Machine shops and bearing fitters need to measure bores, bearing seats and slots between 1 and 2 inches. Many of these are shallow or lie a little below the face of the part, where a long bar gauge can't be squared up. They need a caliper-type inside micrometer: a one-hand tool that lies along the face of the work and reaches in with two jaws.

Different users must get the same reading, so the tool, not the hand, has to limit the measuring force. The setting must hold while the tool is withdrawn and read. Users zero it in a plain 1 in setting ring and must be able to trim the zero and take up wear themselves. It lives on benches among oil and fine chips, is wiped clean, and is never immersed.

It sells in the upper-middle price range: accuracy comes first, but cost still counts. The maker is a small precision turning and grinding shop. Its volume doesn't repay hard press or moulding tools, and its fitters can match a few parts by hand on each tool. Turned walls under 0.8 mm need slow, light cuts there.

| Target or limit | Value |
|---|---|
| Range | 25.4 to 50.8 mm, and at least 0.3 mm beyond each end |
| Direct reading | 0.001 in |
| Error over the range, zeroed at 1 in | 0.01 mm at most |
| Measuring force | 2 to 7 N |
| Setting ring to enter | 25.4 mm bore |
| Narrowest seat | 6 mm |
| Reach below the face of the work | 16 mm at least |
| Size | within 140 x 20 x 50 mm |
| Mass | 180 g at most |
| Finger torque at either end of travel | 0.5 N m without damage |
| Yearly volume | 3,000 |

## Design

**What the numbers ask for**

The contacts must stand well to one side of the screw, so each newton of measuring force also tips the moving jaw. I design for 6 N at the contacts, and for 0.5 N m from the fingers at the stops. The error budget is 0.01 mm. Zeroing in the ring cancels whatever is the same at 1 in and 2 in, so only changes along the travel count.

**Getting jaws, screw and scale into 140 x 50 mm**

1. *The screw runs inside the guide.* The moving jaw sits on an 8 mm tube that slides in the barrel, and the spindle turns inside the tube. A guide rod beside the screw, with 1 mm of metal between them, needs 8.6 mm between axes. Below the screw, it takes the height from 45 to about 53.6 mm, over the limit. Above it, the push moves 8.6 mm further from the contacts and the tipping moment grows by a third.
2. *The scale surrounds the guide.* Scale and thimble placed behind the guide would add at least the 25.4 mm of travel: 122 + 25.4 = 147 mm, too long. Jaw, spindle and thimble move together, so the length stays at 122 mm at every setting. The scale therefore runs backwards: a larger bore hides more of the sleeve.
3. *A 40-per-inch thread.* One turn is 0.025 in, and 25 divisions give 0.001 in. They stand π x 14.9 / 25 = 1.9 mm apart at the thimble's edge. Twenty threads an inch would need 50 divisions at half that spacing. The lead angle is about 1.7 degrees, so the screw holds itself.

**Keeping the contacts true, 24.7 mm off the axis**

4. *Jaw height.* The jaws rise 27.2 mm from the axis. The grip's radius is 8.75 mm, which leaves 18.4 mm of reach. Each jaw is a 6 mm blade on a 16 mm hub; blades as wide as the hub would add about 28 g and bring the tool to its 180 g limit.
5. *Noses.* Each jaw reaches 12.1 mm, so the closed span is 24.2 mm and enters the ring. The contacts are tungsten carbide, 5 mm high and 3 mm wide, ground to a 6.5 mm radius. In the ring, the steel beside them stands 0.09 mm clear.
6. *Guide.* The barrel guides the tube over 42.7 mm at 1 in and 19.3 mm at 2 in. With 0.005 mm of play, the change at the contacts is 0.005 x 24.7 x (1/19.3 - 1/42.7) = 0.0035 mm. That calls for a honed bore, lapped to its own tube. At a friction of 0.15 the guide drags 2 x 0.15 x 24.7 / 19.3 = 0.38 of the measuring force, so it doesn't jam.
7. *Tube stiffness.* The tube is 8 mm outside and 5 mm inside, with a keyway underneath. At 6 N the extra 25.4 mm of overhang moves the contact 6 x 24.7² x 25.4 / (200,000 x 156) = 0.003 mm.
8. *Key.* A hardened pin in the fixed jaw runs in a 1.5 mm keyway. Its head seats in the jaw, so its clamping screw can't press it into the tube. Its play of 0.005 to 0.01 mm becomes 0.03 to 0.07 mm sideways at the contacts. That shifts a diameter by far less than 0.001 mm.

**Pushing without lost motion**

9. The spindle's shoulder pushes the tube's rear end. At the front, a small spring holds the tube on that shoulder with 0.83 x (5.9 - 2.9) = 2.5 N. The measuring force bears on the shoulder, never on the spring.
10. If the jaws are forced shut, a solid shoulder on the thrust screw lands on a bronze collar after 0.4 mm, before the spring is solid. At 0.5 N m that is about 490 N, or 90 MPa on the collar. When opening, the spindle's head stops on the barrel.
11. The barrel's rear end is slit into four fingers. A brass nut with a 1:5 cone closes them on the thread to take up wear. Users reach it by unscrewing the ratchet stem and drawing off the thimble, then zero again.

**The same force from every hand**

12. Fingers on a plain thimble could press with hundreds of newtons. A ratchet with six sloping teeth slips instead. Its spring then presses with 1.4 x (6.9 - 3.9) = 4.2 N, which makes about 4.2 N x 2.4 mm x tan(30° + 8.5°) = 8 N mm. Some 4 N mm go into drag. The rest gives an estimated 4 N at the contacts with the thread oiled. Turned back, the steep flanks drive without slipping.

**Holding and zeroing the reading**

13. A thumb screw in the moving jaw presses a brass pad on the spindle. The tube can't turn, so neither can the spindle. A lock on the fixed jaw would push the tube across its guide and leave the spindle free to turn back against its spring.
14. The sleeve turns stiffly against a leaf spring, for fine zeroing with a pin spanner. For large corrections the ratchet stem is loosened and the thimble turned.

**Making 3,000 a year**

- Jaws: investment cast steel, which gives hub, blade and throat in one piece. Bores, key seat and noses are machined, and the faces carry stock for that.
- Barrel, sleeve, thimble, knob, cap and screws: turned from free-cutting steel. The barrel's guide and thread are cut in one chucking, with a chamber between them where the hone runs out.
- Spindle: bearing steel, hardened, then ground on thread and seats.
- Guide tube: 420 stainless, hardened, ground and lapped.
- Key and ratchet bush: bearing steel, hardened and ground. Ratchet stem: case-hardened.
- Wear nut and lock pad: turned brass. Thrust collar: turned phosphor bronze.
- Springs: two coiled, one cut and bent from strip.
- Jaws, sleeve, thimble, cap, knob, lock screw and ratchet screw are satin chromed, with the fits masked. The ratchet stem is chromed too; the guide tube stays polished stainless.
- Bought: carbide blanks and an M4 x 4 set screw.

**Assembly**

1. Braze the contacts into the jaws; finish and plate the jaws.
2. Lay the leaf spring in the barrel and slide the sleeve on from the front. Press the barrel into the fixed jaw; ream the key hole through both, then hone and lap the bore.
3. Slide in the tube, drop in the key and clamp it.
4. Press the moving jaw on, with both blades on one flat.
5. Fit the wear nut, then the spindle from behind; set the drag to 2 N mm.
6. Fit thrust screw, spring and collar, then the cap, lock pad and lock screw. Lap the contacts parallel.
7. Set zero in the ring and clamp the thimble with the ratchet stem at 1.5 N m.
8. Add the knob with its bush, the spring and the ratchet screw. With the thread oiled, match the spring for 4 N at the contacts, out of a few free lengths around 6.9 mm. Check the error.

**Against the brief**

| Target | Verdict |
|---|---|
| Range | Met: 24.2 to 51.4 mm, so 1.2 and 0.6 mm beyond |
| Reading | Met: 0.001 in |
| Error | To be tested; 0.0035 + 0.003 + 0.002 for the lead = 0.0085 mm |
| Force | Not met yet; 4 N as matched, but an estimated 1.7 N with a dry thread or 7.1 N with a slack nut, depending on where it is matched; the nut's drag must come down, then to be tested |
| Setting ring | Met: 0.09 mm between steel and ring |
| Narrowest seat | Met: contacts 5 mm high |
| Reach | Met: 18.4 mm |
| Size | Met: 122 x 17.5 x 45 mm, locked |
| Mass | Met: 150 to 160 g |
| 0.5 N m at the stops | To be tested; the thimble's clamp should hold over 1 N m |
| 3,000 a year | Processes suit it; not costed, which must be done before release |

**Weak spots; I accept all but the first and fourth, which stay open**

- Friction sets the measuring force. With a 5 N ratchet spring, a slack wear nut or a spring at the top of its tolerance could give 7 to 8 N on a well-oiled thread, over the target. The spring therefore has 4.2 N and is matched to each tool for 4 N at the contacts with the thread oiled and the nut set. A nut gone slack then frees 2 N mm of drag and makes about 4 + 2 x 6/6 = 6 N, and a thread short of oil also raises the nut's drag from 2 to about 2 x 6/4 = 3 N mm, which leaves about (8 - 5) x 4/6 = 2 N, right at the lower limit; both ends are still to be tested, the lower one with a dry thread. The guide's drag also falls from 0.38 of the force at 2 in to 0.17 at 1 in, which makes the force 1.38/1.17 = 1.18 times higher there. Matched at 1 in, the tool can drop to 2/1.18 = 1.7 N; matched at 2 in, it can reach 6 x 1.18 = 7.1 N. The nut's drag must drop to about 1 N mm and the spring be matched at 2 in, for (7 - 3.5) x 4/6 = 2.3 N dry and 5 x 1.18 = 5.9 N slack.
- The thimble's reading edge is 0.45 mm thick, and its first 2.2 mm stay under the shop's 0.8 mm. A thicker edge would stand higher above the scale and add parallax. The guide tube's relief, 0.7 mm thick, needs light cuts too.
- The spindle's two tapped ends stay soft, and with them about half of its front journal. The lock pad bears on the hard half.
- There are no seals, only close fits, a cap and oil. Fine chips can ride into the guide on the tube and its open keyway; if a wear test shows harm, the barrel's mouth needs a wiper.
- Accuracy depends on lapping and on pairing barrel, tube and key by hand.

design.py (build123d, millimetres) builds the pieces and their assembly, and ends with product, the parts list, where each made piece names the folder of its shop programs. Its other words: bodies: what moves as one, the first standing still; joins: how the copies of a body hold; joints: a tree, each at 0 in the pose drawn; after: joints that move first; holds_by: the pair that keeps a setting, or hand, or load; stops: copies that meet at the end of a range; loops: pins that close a linkage; followers: pushed along until they touch; springs: their two ends; order: each copy with the way it comes from, and how far; show: about six seconds of the product at work; stands: false if it is held, hung or bolted down; comes_out: pulls right out; yearly: how many are made in a year; spec: the ratings, loads, sizes and flows of such a product; turn: leaves its place by turning; tolerances: datums, sizes and fits that matter, by piece.

FILE: design.py
"""Caliper-type inside micrometer, 1 to 2 in by 0.001 in. Round pieces lie along x; their outlines are (x, diameter) points."""
from math import pi, radians, sqrt, tan

from build123d import *
from build123d.topology import SkipClean


# Measuring
INCH = 25.4
SMALLEST, LARGEST = 1 * INCH, 2 * INCH  # the closed contacts enter a 1 in setting ring
TURNS, DIVISIONS = 40, 25
LEAD = INCH / TURNS
READING = SMALLEST + LEAD * (17 + 0.6 / DIVISIONS)
OVERTRAVEL = 0.6

# Fits, edges and threads
RUN, PRESS, LOOSE = 0.03, 0.015, 0.15  # play or interference, taken on the shaft
GUIDE = 0.003  # the barrel is honed after pressing, then paired with a tube and lapped to 0.003 to 0.005 of play
BAND, FLANK_BAND, PLACE = 0.004, 0.015, 0.03  # tolerance of a ground diameter, of a keyway flank, and of the key's pin and each length between contacts and scale
STACK = 0.05  # tolerance of each length that sets the thrust spring's room, or the thrust screw's in the cap, and of the key's seat
EDGE, SMALL_EDGE = 0.3, 0.15
LEAD_IN, LEAD_IN_L = 0.2, 0.4  # a 14 degree cone that starts a press fit
M3, M4, FINE, M4_PITCH = 3, 4, 0.5, 0.7  # FINE is the pitch of M3, M7 x 0.5 and M11 x 0.5
RELIEF_W, UNDERCUT = 1.5, 0.8  # reliefs before shoulders
POINT = 0.18  # length of a drill's point, in diameters
SLOT_W, SLOT_DEPTH, SPANNER_D = 1, 0.8, 1.5  # screwdriver slots and pin spanner holes
KNURL_HELIX, KNURL_FLANK, KNURL_SINK = 30, 40, 0.02  # rolled diamond knurls, DIN 82 RGE

# Jaws, from the faces that meet
HUB_L, JAW_H, TIP_H, TIP_REACH = 11, 27.2, 5, 12.1
NECK_W, THROAT_R, CORNER_R, LUG_H, LUG_W = 6, 16, 1, 13.7, 7.5
HUB_D, BLADE_T, HUB_FILLET = 16, 6, 0.8
# Each nose is ground with its contact brazed in, square to the bore; the assembled pair is lapped parallel within 0.003
NOSE_R, CONTACT_W, CONTACT_T, BRAZE_GAP = 6.5, 3, 1.5, 0.05  # only the carbide touches the 1 in ring
CONTACT_X, LUG_X = TIP_REACH - CONTACT_T, HUB_L / 2
GAP, WIDEST_GAP = READING - 2 * TIP_REACH, LARGEST + OVERTRAVEL - 2 * TIP_REACH

# Guide tube and key
TUBE_D = 8
TUBE_SEAT_D, TUBE_NOSE, TUBE_TAIL = 7, 2.5, 46.5  # the outer jaw sits between the seat's shoulder and the end cap
TUBE_BORE, TUBE_CLEAR = 4.8, 5  # the bore bears the spindle under the jaw only, and is clear of it behind
KEY_D, KEY_W, KEY_FIT, KEY_PLAY, KEYWAY_DEPTH, KEY_CLEAR = 2.5, 1.5, 0.01, 0.005, 0.7, 0.2  # its two flats are ground to suit its own keyway, with 0.005 to 0.01 of play
KEY_HEAD_D, KEY_HEAD_T, KEY_SEAT, KEY_TONGUE = 3.2, 2.5, 7, 0.8  # the head seats on a flat in the jaw, KEY_SEAT from the axis, which keeps the tip off the keyway's floor
KEY_SCREW_L, KEY_TAP = 4, 5.4
TUBE_SHOULDER, PAD_X = TUBE_NOSE + HUB_L, TUBE_NOSE + LUG_X
TUBE_L, KEY_TIP = TUBE_SHOULDER + TUBE_TAIL, TUBE_D / 2 - KEYWAY_DEPTH + KEY_CLEAR
KEY_PIN_L = KEY_SEAT - KEY_TIP
KEY_L, KEY_SEAT_R = KEY_PIN_L + KEY_HEAD_T, (KEY_D + KEY_HEAD_D) / 4
KEYWAY_X, KEYWAY_L = PAD_X + HUB_L + WIDEST_GAP / 2, WIDEST_GAP + 2 * KEY_D

# Barrel, wear nut and sleeve spring
SEAT_D, BARREL_D, BARREL_L, BODY_L = 11, 12, 55, 43.5
GUIDE_L, NUT_X, CHAMBER_D = 43, 47.5, 8.4  # a chamber between guide and nut lets the hone run out and the nut's fingers bend
RIM_D, RIM_L, SLEEVE_PLAY = 13.4, 1, 0.05  # the sleeve is shut in between the jaw and this rim
SCREW_D = 9 / 32 * INCH  # the measuring thread, 9/32-40 right hand: ground after hardening to 0.002 of lead in an inch, and its nut lapped
WEAR_THREAD, WEAR_THREAD_TO, SLIT_W, SLIT_L = 11, 49, 0.5, 11
TAPER_D, TAPER = 9.4, 1 / 5
WEAR_NUT_D, WEAR_NUT_L, WEAR_NUT_TAP, WEAR_NUT_CORE, TAKE_UP = 13, 10.5, 5.8, 7.5, 0.5  # set until the spindle drags 2 N mm
LEAF_L, LEAF_W, LEAF_T, LEAF_R, LEAF_FREE = 16, 3.5, 0.8, 4, 4  # bent LEAF_FREE degrees further than it sits: 100 N, or 0.18 N m on the sleeve
POCKET_L, POCKET_W, POCKET_DEPTH = 18.4, 4, 1.2
RIM_X, WEAR_NUT_X, WEAR_SPANNER_X = BODY_L - RIM_L, BODY_L + TAKE_UP, (WEAR_NUT_TAP + WEAR_NUT_CORE) / 2
POCKET_X, POCKET_FLOOR = (HUB_L + RIM_X) / 2, BARREL_D / 2 - POCKET_DEPTH
LEAF_RISE = sqrt(BARREL_D**2 - LEAF_W**2) / 2 - POCKET_FLOOR - LEAF_T

# Sleeve and thimble
THIMBLE_BORE, THIMBLE_PLAY = 14, 0.15  # the thimble runs clear of the sleeve; the play is taken on the sleeve
SLEEVE_D, SLEEVE_L, SCALE_START = THIMBLE_BORE - THIMBLE_PLAY, RIM_X - HUB_L - SLEEVE_PLAY, 3.2
TICK_DEPTH, TICK_ANGLE, TICK_GAP = 0.18, 60, 0.5
LOWER_TICKS, UPPER_TICKS, THIMBLE_TICKS = (2.5, 1.2, 1.8, 1.2), (2.1, 1.3), (3, 3, 5, 3, 3)
THIMBLE_D, THIMBLE_L, BEVEL_D, BEVEL_L = 16.6, 46, 14.9, 5.3  # the bevel brings the ticks close to the sleeve, against parallax
GRIP_D, GRIP_L, GRIP_R, GRIP_STARTS, GRIP_DEPTH = 17.5, 21.2, 1.5, 48, 0.2
THIMBLE_DEPTH, PILOT_D, SPANNER_X = 43, 9, 2.5
GRIP_X, BEVEL = THIMBLE_L - GRIP_L, (THIMBLE_D - BEVEL_D) / 2 / BEVEL_L

# Spindle, from its thrust shoulder
HEAD_D, SPIGOT_D, DRAW = 12, 6, 0.4  # the ratchet stem clamps the thimble's floor against the head, for over 1 N m
SHANK_D, SPINDLE_TAP, SPINDLE_HOLE = 4.5, 6.2, 7.5
NOSE_SINK, NOSE_TAP, NOSE_HOLE = 0.3, 5.8, 6.6  # the nose ends inside the tube, and its hole ends short of the lock pad
COLLAR_D, COLLAR_BORE, COLLAR_T, THRUST_SCREW_L, THRUST_HEAD_D, THRUST_HEAD_T = 6.2, 4, 0.6, 5, 6, 0.6
STOP_D, STOP_GAP = 4.8, 0.4  # when the jaws have met, the thrust screw's shoulder stops on the collar, before the spring is solid
SOCKET_AF, SOCKET_L, SOCKET_PILOT, SOCKET_HOLE = 2, 1.5, 2.05, 2
THRUST_D, THRUST_WIRE, THRUST_COILS, THRUST_L, THRUST_FREE = 5.8, 0.4, 2, 2.9, 5.9  # 2.5 N keep the tube on the thrust shoulder: no end play
NOSE_L, HEAD_X = TUBE_L - NOSE_SINK, BARREL_L - (TUBE_TAIL - WIDEST_GAP)
STOP_X, THRUST_SEAT = NOSE_SINK + COLLAR_T + STOP_GAP, NOSE_SINK + COLLAR_T + THRUST_L
THRUST_END, THRUST_POST_D = THRUST_SEAT + THRUST_HEAD_T, COLLAR_BORE - LOOSE
THIMBLE_X = HUB_L + SCALE_START - OVERTRAVEL - (TUBE_TAIL - WIDEST_GAP)
SPIGOT_X, SPINDLE_END = THIMBLE_X + THIMBLE_DEPTH, THIMBLE_X + THIMBLE_L - DRAW

# End cap and lock
CAP_D, CAP_L, CAP_R = 14.5, 7.6, 0.5
LOCK_D, LOCK_T, LOCK_EDGE, LOCK_GAP, LOCK_NECK = 7, 2.8, 0.5, 1.3, 2
RIDGES, RIDGE_H = 36, 0.2  # rolled straight knurl, DIN 82 RAA
CAP_DEPTH, CAP_TAP, PAD_D, PAD_HOLE, PAD_L = 6.9, 4.5, 2.4, 3.2, 5
PAD_Z = (TUBE_BORE - RUN) / 2
LOCK_L = LUG_H + LOCK_GAP - PAD_Z - PAD_L

# Ratchet, from the thimble's end
STEM_D, FLANGE_L, SEAM = 8.4, 3.5, 0.15
KNOB_D, KNOB_L, KNOB_NECK, KNOB_R, KNOB_STARTS, KNOB_DEPTH = 9, 13, 3, 1, 40, 0.15
STEM_SHANK, STEM_NOSE, STEM_TAP, STEM_HOLE = 5.5, 4.5, 5.7, 6.5
SKIRT_BORE, KNOB_BORE, BUSH_BORE, BUSH_L, BUSH_SEAT = 5.8, 6.5, 4, 3.2, 2.4  # the bush is pressed in from behind, up to the step between the bores
TEETH, TOOTH_H, TOOTH_LAND, RAMP, POST_SINK, POST_THREAD = 6, 0.4, 0.2, 30, 0.5, 4.9
SPRING_D, SPRING_WIRE, SPRING_COILS, SPRING_L, SPRING_FREE = 5.8, 0.5, 3, 4.3, 6.9  # slips at 8 N mm: 4 for drag, the rest for 4 N on the contacts; the free length is matched to each tool
STEM_END, NOSE_D, POST_HEAD_D, RAMP_W = FLANGE_L + STEM_NOSE, SKIRT_BORE - LOOSE, KNOB_BORE - LOOSE, TOOTH_H / tan(radians(RAMP))
ROOT_X, POST_X = STEM_END - TOOTH_H, STEM_END - POST_SINK
SKIRT_L = ROOT_X + BUSH_L - BUSH_SEAT - FLANGE_L - SEAM
POST_L, POST_END = ROOT_X + BUSH_L + SPRING_L - POST_X, FLANGE_L + SEAM + KNOB_L - POST_X

LOW = (Align.CENTER, Align.CENTER, Align.MIN)


def section(*points):
    return Polygon(*[(x, d / 2) for x, d in points], align=None)


def start(x, d, edge=EDGE):
    """A diameter that begins at x with a chamfer."""
    return [(x, d - 2 * edge), (x + edge, d)]


def end(x, d, edge=EDGE):
    """A diameter that ends at x with a chamfer."""
    return [(x - edge, d), (x, d - 2 * edge)]


def step(x, *diameters):
    return [(x, d) for d in diameters]


def tapped(x, d, pitch, thread, depth, way=-1):
    """A blind tapped hole that runs from x toward -x, or the other way."""
    return [(x, d), *step(x + way * thread, d, d - pitch), (x + way * depth, d - pitch), (x + way * (depth + POINT * (d - pitch)), 0)]


def tick_root(lean):
    """How far aside and how deep a leaning line's root lies, so that it shows in the place and width of an upright one."""
    left, right, upright = (tan(radians(angle)) for angle in (lean - TICK_ANGLE / 2, lean + TICK_ANGLE / 2, TICK_ANGLE / 2))
    depth = TICK_DEPTH * 2 * upright / (right - left)
    return depth * (left + right) / 2, depth


def vee(x, radius, lean=0):
    """Section of an engraved line."""
    half, (aside, depth) = 2 * TICK_DEPTH * tan(radians(TICK_ANGLE / 2)), tick_root(lean)
    with Locations((x + aside, radius - depth)):
        Polygon((0, 0), (half, 2 * TICK_DEPTH), (-half, 2 * TICK_DEPTH), align=None, rotation=lean)


def knurled(blank, d, first, length, starts, depth):
    """The blank with the diamonds that two crossing sets of grooves leave standing."""
    root = d / 2 - depth
    long, wide = pi * d / tan(radians(KNURL_HELIX)) / starts / 2, pi * root / starts
    with BuildPart() as diamond:
        with BuildSketch(Plane.XY.offset(root - KNURL_SINK)):
            Polygon((-long, 0), (0, -wide), (long, 0), (0, wide), align=None)
            offset(amount=-KNURL_SINK, kind=Kind.INTERSECTION)
        extrude(amount=depth, taper=KNURL_FLANK)
    rows = [blank & Pos(first + k * long, 0, 0) * diamond.part for k in range(int(length / long) + 1)]
    core = blank & Cylinder(root, 3 * (first + length), rotation=(0, 90, 90 / starts))
    with SkipClean():
        return core + [row.rotate(Axis.X, (j + k / 2) * 360 / starts) for k, row in enumerate(rows) for j in range(starts)]


def jaw_body(reach=TIP_REACH):
    under = JAW_H - TIP_H
    foot = under - sqrt(THROAT_R**2 - (THROAT_R - HUB_L + NECK_W) ** 2)
    with BuildPart() as jaw:
        with BuildSketch(Plane.YZ) as front:
            Circle(HUB_D / 2)
            Rectangle(BLADE_T, 3 * JAW_H)
            fillet(front.vertices().filter_by(lambda v: 1 < abs(v.Y) < HUB_D), HUB_FILLET)
        extrude(amount=reach)
        with BuildSketch(Plane.XZ) as side:
            with BuildLine():
                Polyline((HUB_L, foot), (HUB_L, -HUB_D / 2), (LUG_X + LUG_W / 2, -LUG_H), (LUG_X - LUG_W / 2, -LUG_H),
                         (0, -HUB_D / 2), (0, JAW_H), (reach, JAW_H), (reach, under), (NECK_W, under))
                RadiusArc((NECK_W, under), (HUB_L, foot), -THROAT_R)
            make_face()
            fillet(side.vertices().sort_by_distance((NECK_W, under))[0], CORNER_R)
        extrude(amount=HUB_D, both=True, mode=Mode.INTERSECT)
        with BuildSketch(Plane.XY.offset(under)), Locations((reach - NOSE_R, 0)):
            Rectangle(2 * NOSE_R, HUB_D, align=(Align.MIN, Align.CENTER))
            Circle(NOSE_R, mode=Mode.SUBTRACT)
        extrude(amount=TIP_H, mode=Mode.SUBTRACT)
    return jaw.part


def make_jaw(bore, *lug_holes):
    with BuildPart() as jaw:
        add(jaw_body())
        with Locations(Plane.YZ.offset(HUB_L), Plane.YZ.reverse()):
            CounterSinkHole(bore / 2, bore / 2 + SMALL_EDGE, counter_sink_angle=90)
        with Locations((LUG_X, 0, -LUG_H)):
            for d, depth in lug_holes:
                Cylinder(d / 2, depth, align=LOW, mode=Mode.SUBTRACT)
        with Locations((TIP_REACH, 0, JAW_H - TIP_H)):  # the contact's seat
            Box(2 * (CONTACT_T + BRAZE_GAP), CONTACT_W + 2 * BRAZE_GAP, TIP_H, align=LOW, mode=Mode.SUBTRACT)
    return jaw.part


def make_inner_jaw():
    return make_jaw(SEAT_D, (M4, KEY_TAP), (M4 - M4_PITCH, LUG_H - KEY_SEAT), (KEY_D, LUG_H))


def make_outer_jaw():
    return make_jaw(TUBE_SEAT_D, (M3, LUG_H))


def make_contact():
    """As ground in its jaw."""
    with BuildPart() as contact:
        with BuildSketch():
            Rectangle(CONTACT_T, CONTACT_W, align=(Align.MIN, Align.CENTER))
            with Locations((CONTACT_T - NOSE_R, 0)):
                Circle(NOSE_R, mode=Mode.INTERSECT)
        extrude(amount=TIP_H)
    return contact.part


WEAR_CORE = WEAR_THREAD - UNDERCUT
BARREL_REAR = [*end(WEAR_THREAD_TO, WEAR_THREAD, UNDERCUT / 2), (BARREL_L - (WEAR_CORE - TAPER_D) / TAPER, WEAR_CORE), (BARREL_L, TAPER_D)]


def make_barrel():
    with BuildPart() as barrel:
        with BuildSketch():
            section(*start(0, SEAT_D + PRESS), *step(HUB_L, SEAT_D + PRESS, BARREL_D - RUN), *step(RIM_X, BARREL_D - RUN, RIM_D), *end(BODY_L, RIM_D, SMALL_EDGE),
                    (BODY_L, WEAR_CORE), *step(BODY_L + RELIEF_W, WEAR_CORE, WEAR_THREAD), *BARREL_REAR,
                    (BARREL_L, SCREW_D), *step(NUT_X, SCREW_D, CHAMBER_D), *step(GUIDE_L, CHAMBER_D, TUBE_D), (EDGE, TUBE_D), (0, TUBE_D + 2 * EDGE))
        revolve(axis=Axis.X)
        with BuildSketch(Plane.XY.offset(-POCKET_FLOOR)), Locations((POCKET_X, 0)):
            SlotOverall(POCKET_L, POCKET_W)
        extrude(amount=-POCKET_DEPTH, mode=Mode.SUBTRACT)
        with Locations((LUG_X, 0, -SEAT_D)):
            Cylinder(KEY_D / 2, SEAT_D, align=LOW, mode=Mode.SUBTRACT)
        with BuildSketch(Plane.YZ.offset(BARREL_L)):
            Rectangle(BARREL_D, SLIT_W)
            Rectangle(SLIT_W, BARREL_D)
        extrude(amount=-SLIT_L, mode=Mode.SUBTRACT)
    return barrel.part


WEAR_NUT_CONE = [(x, TAPER_D + TAPER * (BARREL_L - WEAR_NUT_X - x)) for x in (WEAR_NUT_CORE, WEAR_NUT_L)]


def make_wear_nut():
    core = WEAR_THREAD - FINE
    with BuildPart() as nut:
        with BuildSketch():
            section(*start(0, WEAR_NUT_D), (WEAR_NUT_L, WEAR_NUT_D), *WEAR_NUT_CONE[::-1], (WEAR_NUT_CORE, core), *step(WEAR_NUT_TAP, core, WEAR_THREAD), (0, WEAR_THREAD))
        revolve(axis=Axis.X)
        with Locations((WEAR_SPANNER_X, 0, 0)):
            Cylinder(SPANNER_D / 2, WEAR_NUT_D, align=LOW, mode=Mode.SUBTRACT)
    return nut.part


def make_sleeve_spring():
    """A bowed leaf: its ends stand on the pocket's floor, and its crown presses the sleeve."""
    with BuildPart() as leaf:
        with BuildSketch(Plane.XZ):
            with BuildLine():
                FilletPolyline((-LEAF_L / 2, 0), (0, LEAF_RISE), (LEAF_L / 2, 0), radius=LEAF_R)
                offset(amount=LEAF_T, side=Side.LEFT)
            make_face()
        extrude(amount=LEAF_W / 2, both=True)
    return leaf.part


def make_sleeve():
    """The datum line lies on top, the spanner hole underneath."""
    per_mm = 1 / radians(SLEEVE_D / 2)
    lower = [(k * LEAD, -TICK_GAP, LOWER_TICKS[k % 4]) for k in range(TURNS + 1)]
    upper = [(2 * k * LEAD, TICK_GAP + UPPER_TICKS[k % 2], UPPER_TICKS[k % 2]) for k in range(TURNS // 2 + 1)]
    with BuildPart() as ticks:
        for x, top, length in lower + upper:
            with BuildSketch(Plane.XZ.rotated((-top * per_mm, 0, 0))):
                vee(SCALE_START + x, SLEEVE_D / 2)
            revolve(axis=Axis.X, revolution_arc=length * per_mm)
    with BuildPart() as sleeve:
        with BuildSketch():
            section((0, SLEEVE_D), *end(SLEEVE_L, SLEEVE_D, SMALL_EDGE), (SLEEVE_L, BARREL_D + 2 * EDGE), (SLEEVE_L - EDGE, BARREL_D),
                    (EDGE, BARREL_D), (0, BARREL_D + 2 * EDGE))
        revolve(axis=Axis.X)
        with BuildSketch(Plane.YZ):
            vee(0, SLEEVE_D / 2)
        extrude(amount=SLEEVE_L, mode=Mode.SUBTRACT)
        add(ticks.part, mode=Mode.SUBTRACT)
        with Locations((SPANNER_X, 0, -SLEEVE_D)):
            Cylinder(SPANNER_D / 2, SLEEVE_D, align=LOW, mode=Mode.SUBTRACT)
    return sleeve.part


THIMBLE_OUTSIDE = [(0, BEVEL_D), (BEVEL_L, THIMBLE_D), (GRIP_X - (GRIP_D - THIMBLE_D) / 2, THIMBLE_D), (GRIP_X, GRIP_D)]


def make_thimble():
    """The zero tick lies on top."""
    group, division = len(THIMBLE_TICKS), 360 / DIVISIONS
    with BuildPart() as thimble:
        with BuildSketch() as half:
            section(*THIMBLE_OUTSIDE, *step(THIMBLE_L, GRIP_D, SPIGOT_D), (THIMBLE_DEPTH + POINT * (PILOT_D - SPIGOT_D), SPIGOT_D),
                    *step(THIMBLE_DEPTH, PILOT_D, THIMBLE_BORE), (0, THIMBLE_BORE))
            fillet(half.vertices().sort_by_distance((THIMBLE_L, GRIP_D / 2))[0], GRIP_R)
        revolve(axis=Axis.X)
        for k in range(DIVISIONS):  # each five ticks are cut from one side, so their flanks lean
            plane = Plane.YZ.rotated(((k - group // 2) * division, 0, 0))
            with BuildSketch(plane):
                vee(0, BEVEL_D / 2, lean=(group // 2 - k % group) * division)
            extrude(amount=THIMBLE_TICKS[k % group], dir=plane.z_dir + plane.y_dir * BEVEL, mode=Mode.SUBTRACT)
    return knurled(thimble.part, GRIP_D, GRIP_X, GRIP_L, GRIP_STARTS, GRIP_DEPTH)


TUBE_SEAT = [(TUBE_NOSE + RELIEF_W, TUBE_SEAT_D + PRESS - LEAD_IN), (TUBE_NOSE + RELIEF_W + LEAD_IN_L, TUBE_SEAT_D + PRESS),
             *step(TUBE_SHOULDER, TUBE_SEAT_D + PRESS, TUBE_D - GUIDE)]


def make_guide_tube():
    core = TUBE_SEAT_D - UNDERCUT
    with BuildPart() as tube:
        with BuildSketch():
            section(*start(0, TUBE_SEAT_D), *step(TUBE_NOSE, TUBE_SEAT_D, core), (TUBE_NOSE + RELIEF_W, core), *TUBE_SEAT, *end(TUBE_L, TUBE_D - GUIDE),
                    (TUBE_L, TUBE_CLEAR + 2 * SMALL_EDGE), (TUBE_L - SMALL_EDGE, TUBE_CLEAR), *step(TUBE_SHOULDER, TUBE_CLEAR, TUBE_BORE), (0, TUBE_BORE))
        revolve(axis=Axis.X)
        with BuildSketch(Plane.XY.offset(KEYWAY_DEPTH - TUBE_D / 2)), Locations((KEYWAY_X, 0)):
            SlotOverall(KEYWAY_L, KEY_W)
        extrude(amount=-KEYWAY_DEPTH, mode=Mode.SUBTRACT)
        with Locations((PAD_X, 0, -TUBE_D)):
            Cylinder(PAD_HOLE / 2, TUBE_D, align=LOW, mode=Mode.SUBTRACT)
    return tube.part

def make_key():
    """It is turned by its slot until the flats drop into the keyway; the key screw then clamps its head in the jaw."""
    with BuildPart() as key:
        with BuildSketch():
            section((0, 0), *start(0, KEY_D - KEY_FIT, SMALL_EDGE), *step(KEY_PIN_L, KEY_D - KEY_FIT, KEY_HEAD_D), *step(KEY_L, KEY_HEAD_D, 0))
        revolve(axis=Axis.X)
        with BuildSketch(Plane.YZ):
            Circle(KEY_D)
            Rectangle(KEY_W - KEY_PLAY, 2 * KEY_D, mode=Mode.SUBTRACT)
        extrude(amount=KEY_TONGUE, mode=Mode.SUBTRACT)
        with Locations((KEY_L, 0, 0)):
            Box(2 * SLOT_DEPTH, 2 * KEY_HEAD_D, SLOT_W, mode=Mode.SUBTRACT)
    return key.part


def make_key_screw():
    with BuildPart() as screw:
        with Locations((0, 0, -KEY_SCREW_L)):
            Cylinder(M4 / 2, KEY_SCREW_L, align=LOW)
        chamfer(screw.edges().sort_by(Axis.Z)[0], M4_PITCH * 0.7)
        with BuildSketch():
            RegularPolygon(M4 / 4, 6, major_radius=False)
        extrude(amount=-M4 / 2, mode=Mode.SUBTRACT)
    return screw.part


JOURNAL_D = TUBE_BORE - RUN

def make_spindle():
    """Only the nut and the short journal at its nose bear it; the shank between them floats in the tube."""
    with BuildPart() as spindle:
        with BuildSketch():
            section(*tapped(-NOSE_L, M3, FINE, NOSE_TAP, NOSE_HOLE, way=1)[::-1], *start(-NOSE_L, JOURNAL_D), *step(-TUBE_TAIL, JOURNAL_D, SHANK_D),
                    (0, SHANK_D), *start(0, SCREW_D), *step(HEAD_X - RELIEF_W, SCREW_D, SCREW_D - UNDERCUT), *step(HEAD_X, SCREW_D - UNDERCUT, HEAD_D),
                    *step(SPIGOT_X, HEAD_D, SPIGOT_D - RUN), *end(SPINDLE_END, SPIGOT_D - RUN), *tapped(SPINDLE_END, M4, M4_PITCH, SPINDLE_TAP, SPINDLE_HOLE))
        revolve(axis=Axis.X)
    return spindle.part


def coil(d, wire, length):
    with BuildPart() as spring:
        Cylinder(d / 2, length, align=LOW)
        Hole(d / 2 - wire)
    return spring.part


def make_thrust_collar():
    with BuildPart() as collar:
        with BuildSketch():
            section(*step(0, COLLAR_BORE, COLLAR_D), *step(COLLAR_T, COLLAR_D, COLLAR_BORE))
        revolve(axis=Axis.X)
    return collar.part


def make_thrust_spring():
    return coil(THRUST_D, THRUST_WIRE, THRUST_L)


THRUST_STEPS = [(0, THRUST_POST_D), *step(STOP_X, THRUST_POST_D, STOP_D), *step(THRUST_SEAT, STOP_D, THRUST_HEAD_D)]


def make_thrust_screw():
    """Its post seats on the spindle's nose and carries the collar; its shoulder guides the spring and stops the collar."""
    floor = THRUST_END - SOCKET_HOLE
    with BuildPart() as screw:
        with BuildSketch():
            section((-THRUST_SCREW_L, 0), *start(-THRUST_SCREW_L, M3), *step(-RELIEF_W, M3, M3 - UNDERCUT), (0, M3 - UNDERCUT), *THRUST_STEPS,
                    *end(THRUST_END, THRUST_HEAD_D, SMALL_EDGE), (THRUST_END, SOCKET_PILOT), (floor, SOCKET_PILOT), (floor - POINT * SOCKET_PILOT, 0))
        revolve(axis=Axis.X)
        with BuildSketch(Plane.YZ.offset(THRUST_END)):
            RegularPolygon(SOCKET_AF / 2, 6, major_radius=False)
        extrude(amount=-SOCKET_L, mode=Mode.SUBTRACT)
    return screw.part


def make_end_cap():
    with BuildPart() as cap:
        with BuildSketch() as half:
            section(*step(0, 0, CAP_D), *end(CAP_L, CAP_D, SMALL_EDGE), *tapped(CAP_L, TUBE_SEAT_D, FINE, CAP_TAP, CAP_DEPTH)[:-1], (CAP_L - CAP_DEPTH, 0))
            fillet(half.vertices().sort_by_distance((0, CAP_D / 2))[0], CAP_R)
        revolve(axis=Axis.X)
    return cap.part


def make_lock_screw():
    with BuildPart() as screw:
        with BuildSketch():
            section((0, 0), *start(0, M3), *step(LOCK_L - LOCK_NECK, M3, M3 - UNDERCUT), (LOCK_L, M3 - UNDERCUT), *start(LOCK_L, LOCK_D, LOCK_EDGE),
                    *end(LOCK_L + LOCK_T, LOCK_D, LOCK_EDGE), (LOCK_L + LOCK_T, 0))
        revolve(axis=Axis.X)
        with BuildSketch(Plane.YZ.offset(LOCK_L)), PolarLocations(LOCK_D / 2 + RIDGE_H / 2, RIDGES):
            RegularPolygon(1.5 * RIDGE_H, 4)
        extrude(amount=LOCK_T, mode=Mode.SUBTRACT)
    return screw.part


def make_lock_pad():
    with BuildPart() as pad:
        Cylinder(PAD_D / 2, PAD_L, rotation=(0, 90, 0), align=LOW)
        chamfer(pad.edges().filter_by(GeomType.CIRCLE), SMALL_EDGE)
    return pad.part


def face_teeth(x, d):
    """A ring of saw teeth on the face at x: a steep flank on a radius, a land, and a ramp that a clockwise turn meets."""
    with BuildPart() as teeth:
        for k in range(TEETH):
            with BuildSketch(Plane.XY.rotated((k * 360 / TEETH, 0, 0)).offset(d / 2)), Locations((x, 0)):
                Polygon((0, 0), (0, -TOOTH_LAND - RAMP_W), (TOOTH_H, -TOOTH_LAND), (TOOTH_H, 0), align=None)
            extrude(amount=-d / 2)
        with BuildSketch(Plane.YZ.offset(x)):
            Circle(d / 2)
            Circle(BUSH_BORE / 2, mode=Mode.SUBTRACT)
        extrude(amount=TOOTH_H, mode=Mode.INTERSECT)
    return teeth.part


def make_ratchet_stem():
    with BuildPart() as stem:
        with BuildSketch():
            section((-STEM_SHANK, 0), *start(-STEM_SHANK, M4), *step(-RELIEF_W, M4, M4 - UNDERCUT), *step(0, M4 - UNDERCUT, STEM_D),
                    *end(FLANGE_L, STEM_D, SEAM), (FLANGE_L, NOSE_D), *step(ROOT_X, NOSE_D, BUSH_BORE), (POST_X, BUSH_BORE), *tapped(POST_X, M3, FINE, STEM_TAP, STEM_HOLE))
        revolve(axis=Axis.X)
        add(face_teeth(ROOT_X, NOSE_D))
        with Locations((FLANGE_L / 2, STEM_D / 2, 0)):
            Cylinder(SPANNER_D / 2, SPANNER_D, rotation=(90, 0, 0), align=LOW, mode=Mode.SUBTRACT)
    return stem.part


BUSH_OUTSIDE = [(0, KNOB_BORE + PRESS), (BUSH_SEAT - LEAD_IN_L, KNOB_BORE + PRESS), (BUSH_SEAT, KNOB_BORE + PRESS - LEAD_IN)]


def make_ratchet_bush():
    with BuildPart() as bush:
        with BuildSketch():
            section((0, BUSH_BORE), *BUSH_OUTSIDE, (BUSH_SEAT, NOSE_D), *step(BUSH_L - TOOTH_H, NOSE_D, BUSH_BORE))
        revolve(axis=Axis.X)
        add(face_teeth(BUSH_L - TOOTH_H, NOSE_D))
    return bush.part


KNOB_OUTSIDE = [*start(0, STEM_D, SEAM), (KNOB_NECK - (KNOB_D - STEM_D) / 2, STEM_D), (KNOB_NECK, KNOB_D)]


def make_ratchet_knob():
    with BuildPart() as knob:
        with BuildSketch() as half:
            section(*KNOB_OUTSIDE, *step(KNOB_L, KNOB_D, KNOB_BORE), *step(SKIRT_L, KNOB_BORE, SKIRT_BORE), (EDGE, SKIRT_BORE), (0, SKIRT_BORE + 2 * EDGE))
            fillet(half.vertices().sort_by_distance((KNOB_L, KNOB_D / 2))[0], KNOB_R)
        revolve(axis=Axis.X)
    return knurled(knob.part, KNOB_D, KNOB_NECK, KNOB_L - KNOB_NECK, KNOB_STARTS, KNOB_DEPTH)


def make_ratchet_spring():
    return coil(SPRING_D, SPRING_WIRE, SPRING_L)


POST = [(0, BUSH_BORE - LOOSE), *step(POST_L, BUSH_BORE - LOOSE, POST_HEAD_D)]


def make_ratchet_screw():
    with BuildPart() as screw:
        with BuildSketch():
            section((-POST_THREAD, 0), *start(-POST_THREAD, M3), *step(-RELIEF_W, M3, M3 - UNDERCUT), (0, M3 - UNDERCUT), *POST, *end(POST_END, POST_HEAD_D), (POST_END, 0))
        revolve(axis=Axis.X)
        with Locations((POST_END, 0, 0)):
            Box(2 * SLOT_DEPTH, KNOB_BORE, SLOT_W, mode=Mode.SUBTRACT)
    return screw.part


# Places along the axis at the reading that is set
TUBE_X, SHOULDER_X = -GAP - TUBE_SHOULDER, TUBE_TAIL - GAP
THRUST_X = SHOULDER_X - NOSE_L - THRUST_SEAT
RATCHET_X = SHOULDER_X + THIMBLE_X + THIMBLE_L
SPRING_X = RATCHET_X + ROOT_X + BUSH_L
DEGREES_A_MM = 360 / LEAD


def at(x, z=0):
    return [x, 0, LUG_H + LOCK_GAP + LOCK_T + z]


if __name__ == "__main__":
    contact = make_contact()
    assembly = Compound(children=[
        Location(at(0)) * make_inner_jaw(),  # Inner jaw-1
        Location(at(CONTACT_X, JAW_H - TIP_H)) * contact,  # Contact-1
        Location(at(0)) * make_barrel(),  # Barrel-1
        Location(at(POCKET_X, -POCKET_FLOOR), (180, 0, 0)) * make_sleeve_spring(),  # Sleeve spring-1
        Location(at(HUB_L), (90, 0, 0)) * make_sleeve(),  # Sleeve-1
        Location(at(WEAR_NUT_X)) * make_wear_nut(),  # Wear nut-1
        Location(at(LUG_X, -KEY_TIP), (0, 90, 0)) * make_key(),  # Key-1
        Location(at(LUG_X, -KEY_SEAT - KEY_HEAD_T - KEY_SCREW_L), (180, 0, 0)) * make_key_screw(),  # Key screw-1
        Location(at(-GAP), (0, 0, 180)) * make_outer_jaw(),  # Outer jaw-1
        Location(at(-GAP - CONTACT_X, JAW_H - TIP_H), (0, 0, 180)) * contact,  # Contact-2
        Location(at(TUBE_X)) * make_guide_tube(),  # Guide tube-1
        Location(at(-GAP - HUB_L - CAP_L)) * make_end_cap(),  # End cap-1
        Location(at(TUBE_X + PAD_X, -PAD_Z), (0, 90, 0)) * make_lock_pad(),  # Lock pad-1
        Location(at(TUBE_X + PAD_X, -PAD_Z - PAD_L), (0, 90, 0)) * make_lock_screw(),  # Lock screw-1
        Location(at(SHOULDER_X)) * make_spindle(),  # Spindle-1
        Location(at(TUBE_X - COLLAR_T)) * make_thrust_collar(),  # Thrust collar-1
        Location(at(THRUST_X), (0, 90, 0)) * make_thrust_spring(),  # Thrust spring-1
        Location(at(SHOULDER_X - NOSE_L), (0, 0, 180)) * make_thrust_screw(),  # Thrust screw-1
        Location(at(SHOULDER_X + THIMBLE_X), (90 - (READING - SMALLEST) * DEGREES_A_MM, 0, 0)) * make_thimble(),  # Thimble-1
        Location(at(RATCHET_X)) * make_ratchet_stem(),  # Ratchet stem-1
        Location(at(SPRING_X), (0, 0, 180)) * make_ratchet_bush(),  # Ratchet bush-1
        Location(at(RATCHET_X + FLANGE_L + SEAM)) * make_ratchet_knob(),  # Ratchet knob-1
        Location(at(SPRING_X), (0, 90, 0)) * make_ratchet_spring(),  # Ratchet spring-1
        Location(at(RATCHET_X + POST_X)) * make_ratchet_screw(),  # Ratchet screw-1
    ])


def made(name, material, finish, *threads, **more):
    return {name: {"folder": name.lower().replace(" ", "_"), "material": material, "finish": finish, "threads": list(threads), **more}}


def male(d, pitch, x0, x1):
    return {"male": True, "d": d, "pitch": pitch, "from": [x0, 0, 0], "to": [x1, 0, 0]}


def female(d, pitch, x0, x1):
    return {**male(d, pitch, x0, x1), "male": False}


def lug_thread(d, pitch, depth):
    return {"male": False, "d": d, "pitch": pitch, "from": [LUG_X, 0, -LUG_H], "to": [LUG_X, 0, depth - LUG_H]}


def hole(x):
    return {"at": [x, 0, 0], "size": [0, BAND]}


def shaft(x, d):
    return {"at": [x, 0, d / 2], "size": [-BAND, 0]}


def face(x, d, band=PLACE):
    return {"at": [x, d / 2, 0], "place": band}


def put(copy, way, travel):
    return {"put": [copy], "from": way, "travel": travel}


FREE_CUTTING, CASE_STEEL, BEARING_STEEL = "free-cutting steel 11SMnPb30", "case-hardening steel 16MnCr5", "bearing steel 100Cr6"
SATIN = "satin chrome"
BACK, FRONT, UP, DOWN = [1, 0, 0], [-1, 0, 0], [0, 0, 1], [0, 0, -1]
OPEN, SHUT, UNLOCK = WIDEST_GAP - GAP, -GAP, -180
NOSE = {"at": [TIP_REACH - NOSE_R, 0, JAW_H - TIP_H / 2], "d": 2 * NOSE_R, "position": 2 * PLACE, "ra": 0.1}

product = {
    "name": "Inside micrometer, caliper type, 1-2 in",
    "yearly": 3000,
    "stands": False,
    "pieces": {
        **made("Inner jaw", "cast steel", SATIN, lug_thread(M4, M4_PITCH, KEY_TAP)),
        **made("Outer jaw", "cast steel", SATIN, lug_thread(M3, FINE, LUG_H - TUBE_SEAT_D / 2)),
        **made("Barrel", FREE_CUTTING, "steel", female(SCREW_D, LEAD, NUT_X, BARREL_L), male(WEAR_THREAD, FINE, BODY_L + RELIEF_W, WEAR_THREAD_TO)),
        **made("Wear nut", "brass C360", "brass", female(WEAR_THREAD, FINE, 0, WEAR_NUT_TAP)),
        **made("Sleeve", FREE_CUTTING, SATIN),
        **made("Sleeve spring", "spring steel", "steel", flexible=True),
        **made("Guide tube", "stainless steel 420", "polished stainless steel", male(TUBE_SEAT_D, FINE, 0, TUBE_NOSE)),
        **made("Key", BEARING_STEEL, "steel"),
        **made("Spindle", BEARING_STEEL, "steel", male(SCREW_D, LEAD, 0, HEAD_X - RELIEF_W), female(M3, FINE, -NOSE_L, NOSE_TAP - NOSE_L),
               female(M4, M4_PITCH, SPINDLE_END - SPINDLE_TAP, SPINDLE_END)),
        **made("Thrust collar", "phosphor bronze", "bronze"),
        **made("Thrust spring", "spring steel", "steel"),
        **made("End cap", FREE_CUTTING, SATIN, female(TUBE_SEAT_D, FINE, CAP_L - CAP_TAP, CAP_L)),
        **made("Lock screw", FREE_CUTTING, SATIN, male(M3, FINE, 0, LOCK_L - LOCK_NECK)),
        **made("Lock pad", "brass C360", "brass"),
        **made("Thimble", FREE_CUTTING, SATIN),
        **made("Ratchet stem", CASE_STEEL, "chrome", male(M4, M4_PITCH, -STEM_SHANK, -RELIEF_W), female(M3, FINE, POST_X - STEM_TAP, POST_X)),
        **made("Ratchet bush", BEARING_STEEL, "steel"),
        **made("Ratchet knob", FREE_CUTTING, SATIN),
        **made("Ratchet spring", "spring steel", "steel"),
        **made("Ratchet screw", FREE_CUTTING, SATIN, male(M3, FINE, -POST_THREAD, -RELIEF_W)),
        **made("Thrust screw", FREE_CUTTING, "steel", male(M3, FINE, -THRUST_SCREW_L, -RELIEF_W)),  # 0.5 N m, with thread lock
        "Contact": {"bought": "tungsten carbide tip 5 x 3 x 1.5 as ground, from a brazing blank", "material": "tungsten carbide", "finish": "steel", "grams": 0.3},
        "Key screw": {"bought": "ISO4026 M4x4"},  # 0.5 N m, with thread lock
    },
    # The wear nut is set once and then counts as fixed; the lock pad floats 0.1 in the lug's tapped hole
    "bodies": {
        "frame": ["Inner jaw-1", "Contact-1", "Barrel-1", "Sleeve spring-1", "Wear nut-1", "Key-1", "Key screw-1"],
        "sleeve": ["Sleeve-1"],
        "slide": ["Outer jaw-1", "Contact-2", "Guide tube-1", "Thrust collar-1", "End cap-1", "Lock pad-1"],
        "lock": ["Lock screw-1"],
        "spindle": ["Spindle-1", "Thrust spring-1", "Thrust screw-1", "Thimble-1", "Ratchet stem-1", "Ratchet screw-1", "Ratchet spring-1"],
        "knob": ["Ratchet knob-1", "Ratchet bush-1"],
    },
    # Each press ends on a shoulder. The outer jaw goes on after the key, with both blades on one flat, which sets the contacts in line.
    "joins": [["Barrel-1", "Inner jaw-1", "press"], ["Guide tube-1", "Outer jaw-1", "press"], ["Ratchet bush-1", "Ratchet knob-1", "press"],
              ["Contact-1", "Inner jaw-1", "solder"], ["Contact-2", "Outer jaw-1", "solder"]],  # silver brazed by torch
    "joints": [
        # The thread locks itself, so the setting also stays with the lock screw loose.
        {"name": "thimble", "type": "screw", "on": "frame", "moves": "spindle", "at": at(0), "axis": FRONT, "pitch": LEAD,
         "range": [SHUT * DEGREES_A_MM, OPEN * DEGREES_A_MM], "after": {"lock": UNLOCK}, "holds_by": ["Lock pad-1", "Spindle-1"]},
        {"name": "jaw", "type": "slide", "on": "frame", "moves": "slide", "at": at(0), "axis": FRONT, "range": [SHUT, OPEN]},
        {"name": "lock", "type": "screw", "on": "slide", "moves": "lock", "at": at(TUBE_X + PAD_X), "axis": UP, "pitch": FINE,
         "range": [-LOCK_L / FINE * 360, 0], "comes_out": True},
        # The knob drives the spindle until the contacts bear, then clicks on clockwise without end; turned back, it always drives
        {"name": "ratchet", "type": "turn-slide", "on": "spindle", "moves": "knob", "at": at(RATCHET_X), "axis": FRONT, "range": {"turn": [0, 360], "slide": [-TOOTH_H, 0]}},
        {"name": "zero", "type": "hinge", "on": "frame", "moves": "sleeve", "at": at(0), "axis": FRONT, "holds_by": ["Sleeve spring-1", "Sleeve-1"]},
    ],
    "loops": [{"between": ["slide", "spindle"], "at": at(SHOULDER_X), "axis": FRONT}],  # the journal turns in the tube, between shoulder and sprung collar
    "followers": [{"joint": "ratchet.slide", "between": ["Ratchet bush-1", "Ratchet stem-1"], "toward": 1}],
    "stops": [{"joint": "thimble", "at": SHUT * DEGREES_A_MM, "between": ["Outer jaw-1", "Inner jaw-1"]},
              {"joint": "thimble", "at": OPEN * DEGREES_A_MM, "between": ["Spindle-1", "Barrel-1"]},
              {"joint": "lock", "at": 0, "between": ["Lock screw-1", "Lock pad-1"]}],
    "springs": [{"copy": "Ratchet spring-1", "from": ["knob", at(SPRING_X)], "to": ["spindle", at(SPRING_X + SPRING_L)]},
                {"copy": "Thrust spring-1", "from": ["spindle", at(THRUST_X)], "to": ["slide", at(TUBE_X - COLLAR_T)]}],
    # The wear nut is tightened only when the spindle is in, and the thimble is clamped with the contacts in a setting ring
    "order": [
        {"put": ["Inner jaw-1"]}, put("Contact-1", BACK, 5),
        {"group": "barrel", "steps": [{"put": ["Barrel-1"]}, put("Sleeve spring-1", DOWN, 10), put("Sleeve-1", FRONT, 50)]},
        put("@barrel", BACK, 15), put("Guide tube-1", FRONT, 40), put("Key-1", DOWN, 15), put("Key screw-1", DOWN, 10),
        {"group": "jaw", "steps": [{"put": ["Outer jaw-1"]}, put("Contact-2", FRONT, 5)]},
        put("@jaw", FRONT, 20), put("Wear nut-1", BACK, 15), put("Spindle-1", BACK, 90),
        {"group": "thrust", "steps": [{"put": ["Thrust screw-1"]}, put("Thrust spring-1", BACK, 10), put("Thrust collar-1", BACK, 10)]},
        put("@thrust", FRONT, 10), put("End cap-1", FRONT, 10),
        put("Lock pad-1", DOWN, 15), put("Lock screw-1", DOWN, 12), put("Thimble-1", BACK, 50), put("Ratchet stem-1", BACK, 10),
        {"group": "knob", "steps": [{"put": ["Ratchet knob-1"]}, put("Ratchet bush-1", BACK, 12)]},
        put("@knob", BACK, 10), put("Ratchet spring-1", BACK, 10), put("Ratchet screw-1", BACK, 16),
    ],

    "tolerances": {
        "Inner jaw": {"datums": [[HUB_L, HUB_D / 2 - 1, 0], [LUG_X, 0, 0]], "features": [hole(LUG_X), NOSE, face(0, HUB_D - 2), {"at": [LUG_X, KEY_SEAT_R, -KEY_SEAT], "place": STACK}]},
        "Outer jaw": {"datums": [[0, HUB_D / 2 - 1, 0], [LUG_X, 0, 0]], "features": [hole(LUG_X), NOSE, face(HUB_L, HUB_D - 2, STACK)]},
        "Barrel": {"datums": [[HUB_L, BARREL_D / 2 - 0.2, 0], [POCKET_X, 0, 0]],
                   "features": [shaft(LUG_X, SEAT_D + PRESS), {**hole(POCKET_X), "ra": 0.2}, face(RIM_X, RIM_D - 0.5, SLEEVE_PLAY / 2),
                                {"at": [(NUT_X + BARREL_L) / 2, 0, 0], "d": SCREW_D, "position": PLACE}]},
        "Sleeve": {"datums": [[0, SLEEVE_D / 2 - 0.3, 0]], "features": [face(SLEEVE_L, SLEEVE_D - 0.8, SLEEVE_PLAY / 2)]},
        "Guide tube": {"datums": [[TUBE_L, TUBE_D / 2 - 1, 0], [KEYWAY_X, 0, TUBE_D / 2]],
                       "features": [shaft(PAD_X, TUBE_SEAT_D + PRESS), {**shaft(KEYWAY_X, TUBE_D - GUIDE), "size": [-BAND / 2, BAND / 2], "ra": 0.2},
                                    hole(TUBE_NOSE), face(TUBE_SHOULDER, TUBE_SEAT_D + 0.5), face(0, TUBE_BORE + 1, STACK),
                                    *({"at": [KEYWAY_X, side * KEY_W / 2, KEYWAY_DEPTH / 2 - TUBE_D / 2], "place": FLANK_BAND} for side in (1, -1))]},
        "Key": {"datums": [[KEY_PIN_L, KEY_SEAT_R, 0]], "features": [shaft(KEY_PIN_L / 2, KEY_D - KEY_FIT), face(0, KEY_W / 2)]},
        "Spindle": {"datums": [[0, SCREW_D / 2 - 0.7, 0], [HEAD_X / 2, 0, SCREW_D / 2]],
                    "features": [shaft(PAD_X - TUBE_L, JOURNAL_D), {**shaft(HEAD_X / 2, SCREW_D), "ra": 0.2}, face(SPIGOT_X, HEAD_D - 1),
                                 face(-NOSE_L, JOURNAL_D - 1, STACK)]},
        "Thrust collar": {"datums": [[COLLAR_T, COLLAR_D / 2 - 0.5, 0]], "features": [face(0, COLLAR_D - 1, STACK)]},
        "Thrust screw": {"datums": [[0, THRUST_POST_D / 2 - 0.2, 0]],
                         "features": [face(STOP_X, STOP_D - 0.5, STACK), face(THRUST_SEAT, THRUST_HEAD_D - 0.5, STACK), face(THRUST_END, STOP_D, STACK)]},
        "End cap": {"datums": [[CAP_L, CAP_D / 2 - 1, 0]], "features": [face(CAP_L - CAP_DEPTH, STOP_D, STACK)]},
        "Thimble": {"datums": [[THIMBLE_DEPTH, HEAD_D / 2 - 0.5, 0]], "features": [face(0, (THIMBLE_BORE + BEVEL_D) / 2)]},
        "Ratchet knob": {"features": [hole(SKIRT_L + BUSH_SEAT)]},
        "Ratchet bush": {"features": [shaft(BUSH_SEAT / 2, KNOB_BORE + PRESS)]},
        "together": [["Inner jaw", "Barrel"]],
    },
    "spec": {"size": [124, 18, 45], "grams": 150,
             "work": [{"drive": "thimble", "by": "finger", "out": "jaw", "travel": LARGEST - SMALLEST, "newtons": 6}],
             "loads": [{"on": "Contact-2", "newtons": 6, "way": BACK}, {"on": "Contact-1", "newtons": 6, "way": FRONT},
                       {"joint": "thimble", "newton_metres": 0.5}]},
    "show": [
        {"move": {"lock": UNLOCK}, "seconds": 0.5},
        {"move": {"thimble": (SMALLEST - READING) * DEGREES_A_MM}, "seconds": 1.5},
        {"move": {"thimble": (LARGEST - READING) * DEGREES_A_MM}, "seconds": 2.5},
        {"move": {"ratchet.turn": 180}, "seconds": 1},
        {"move": {"lock": 0}, "seconds": 0.5},
    ],
}
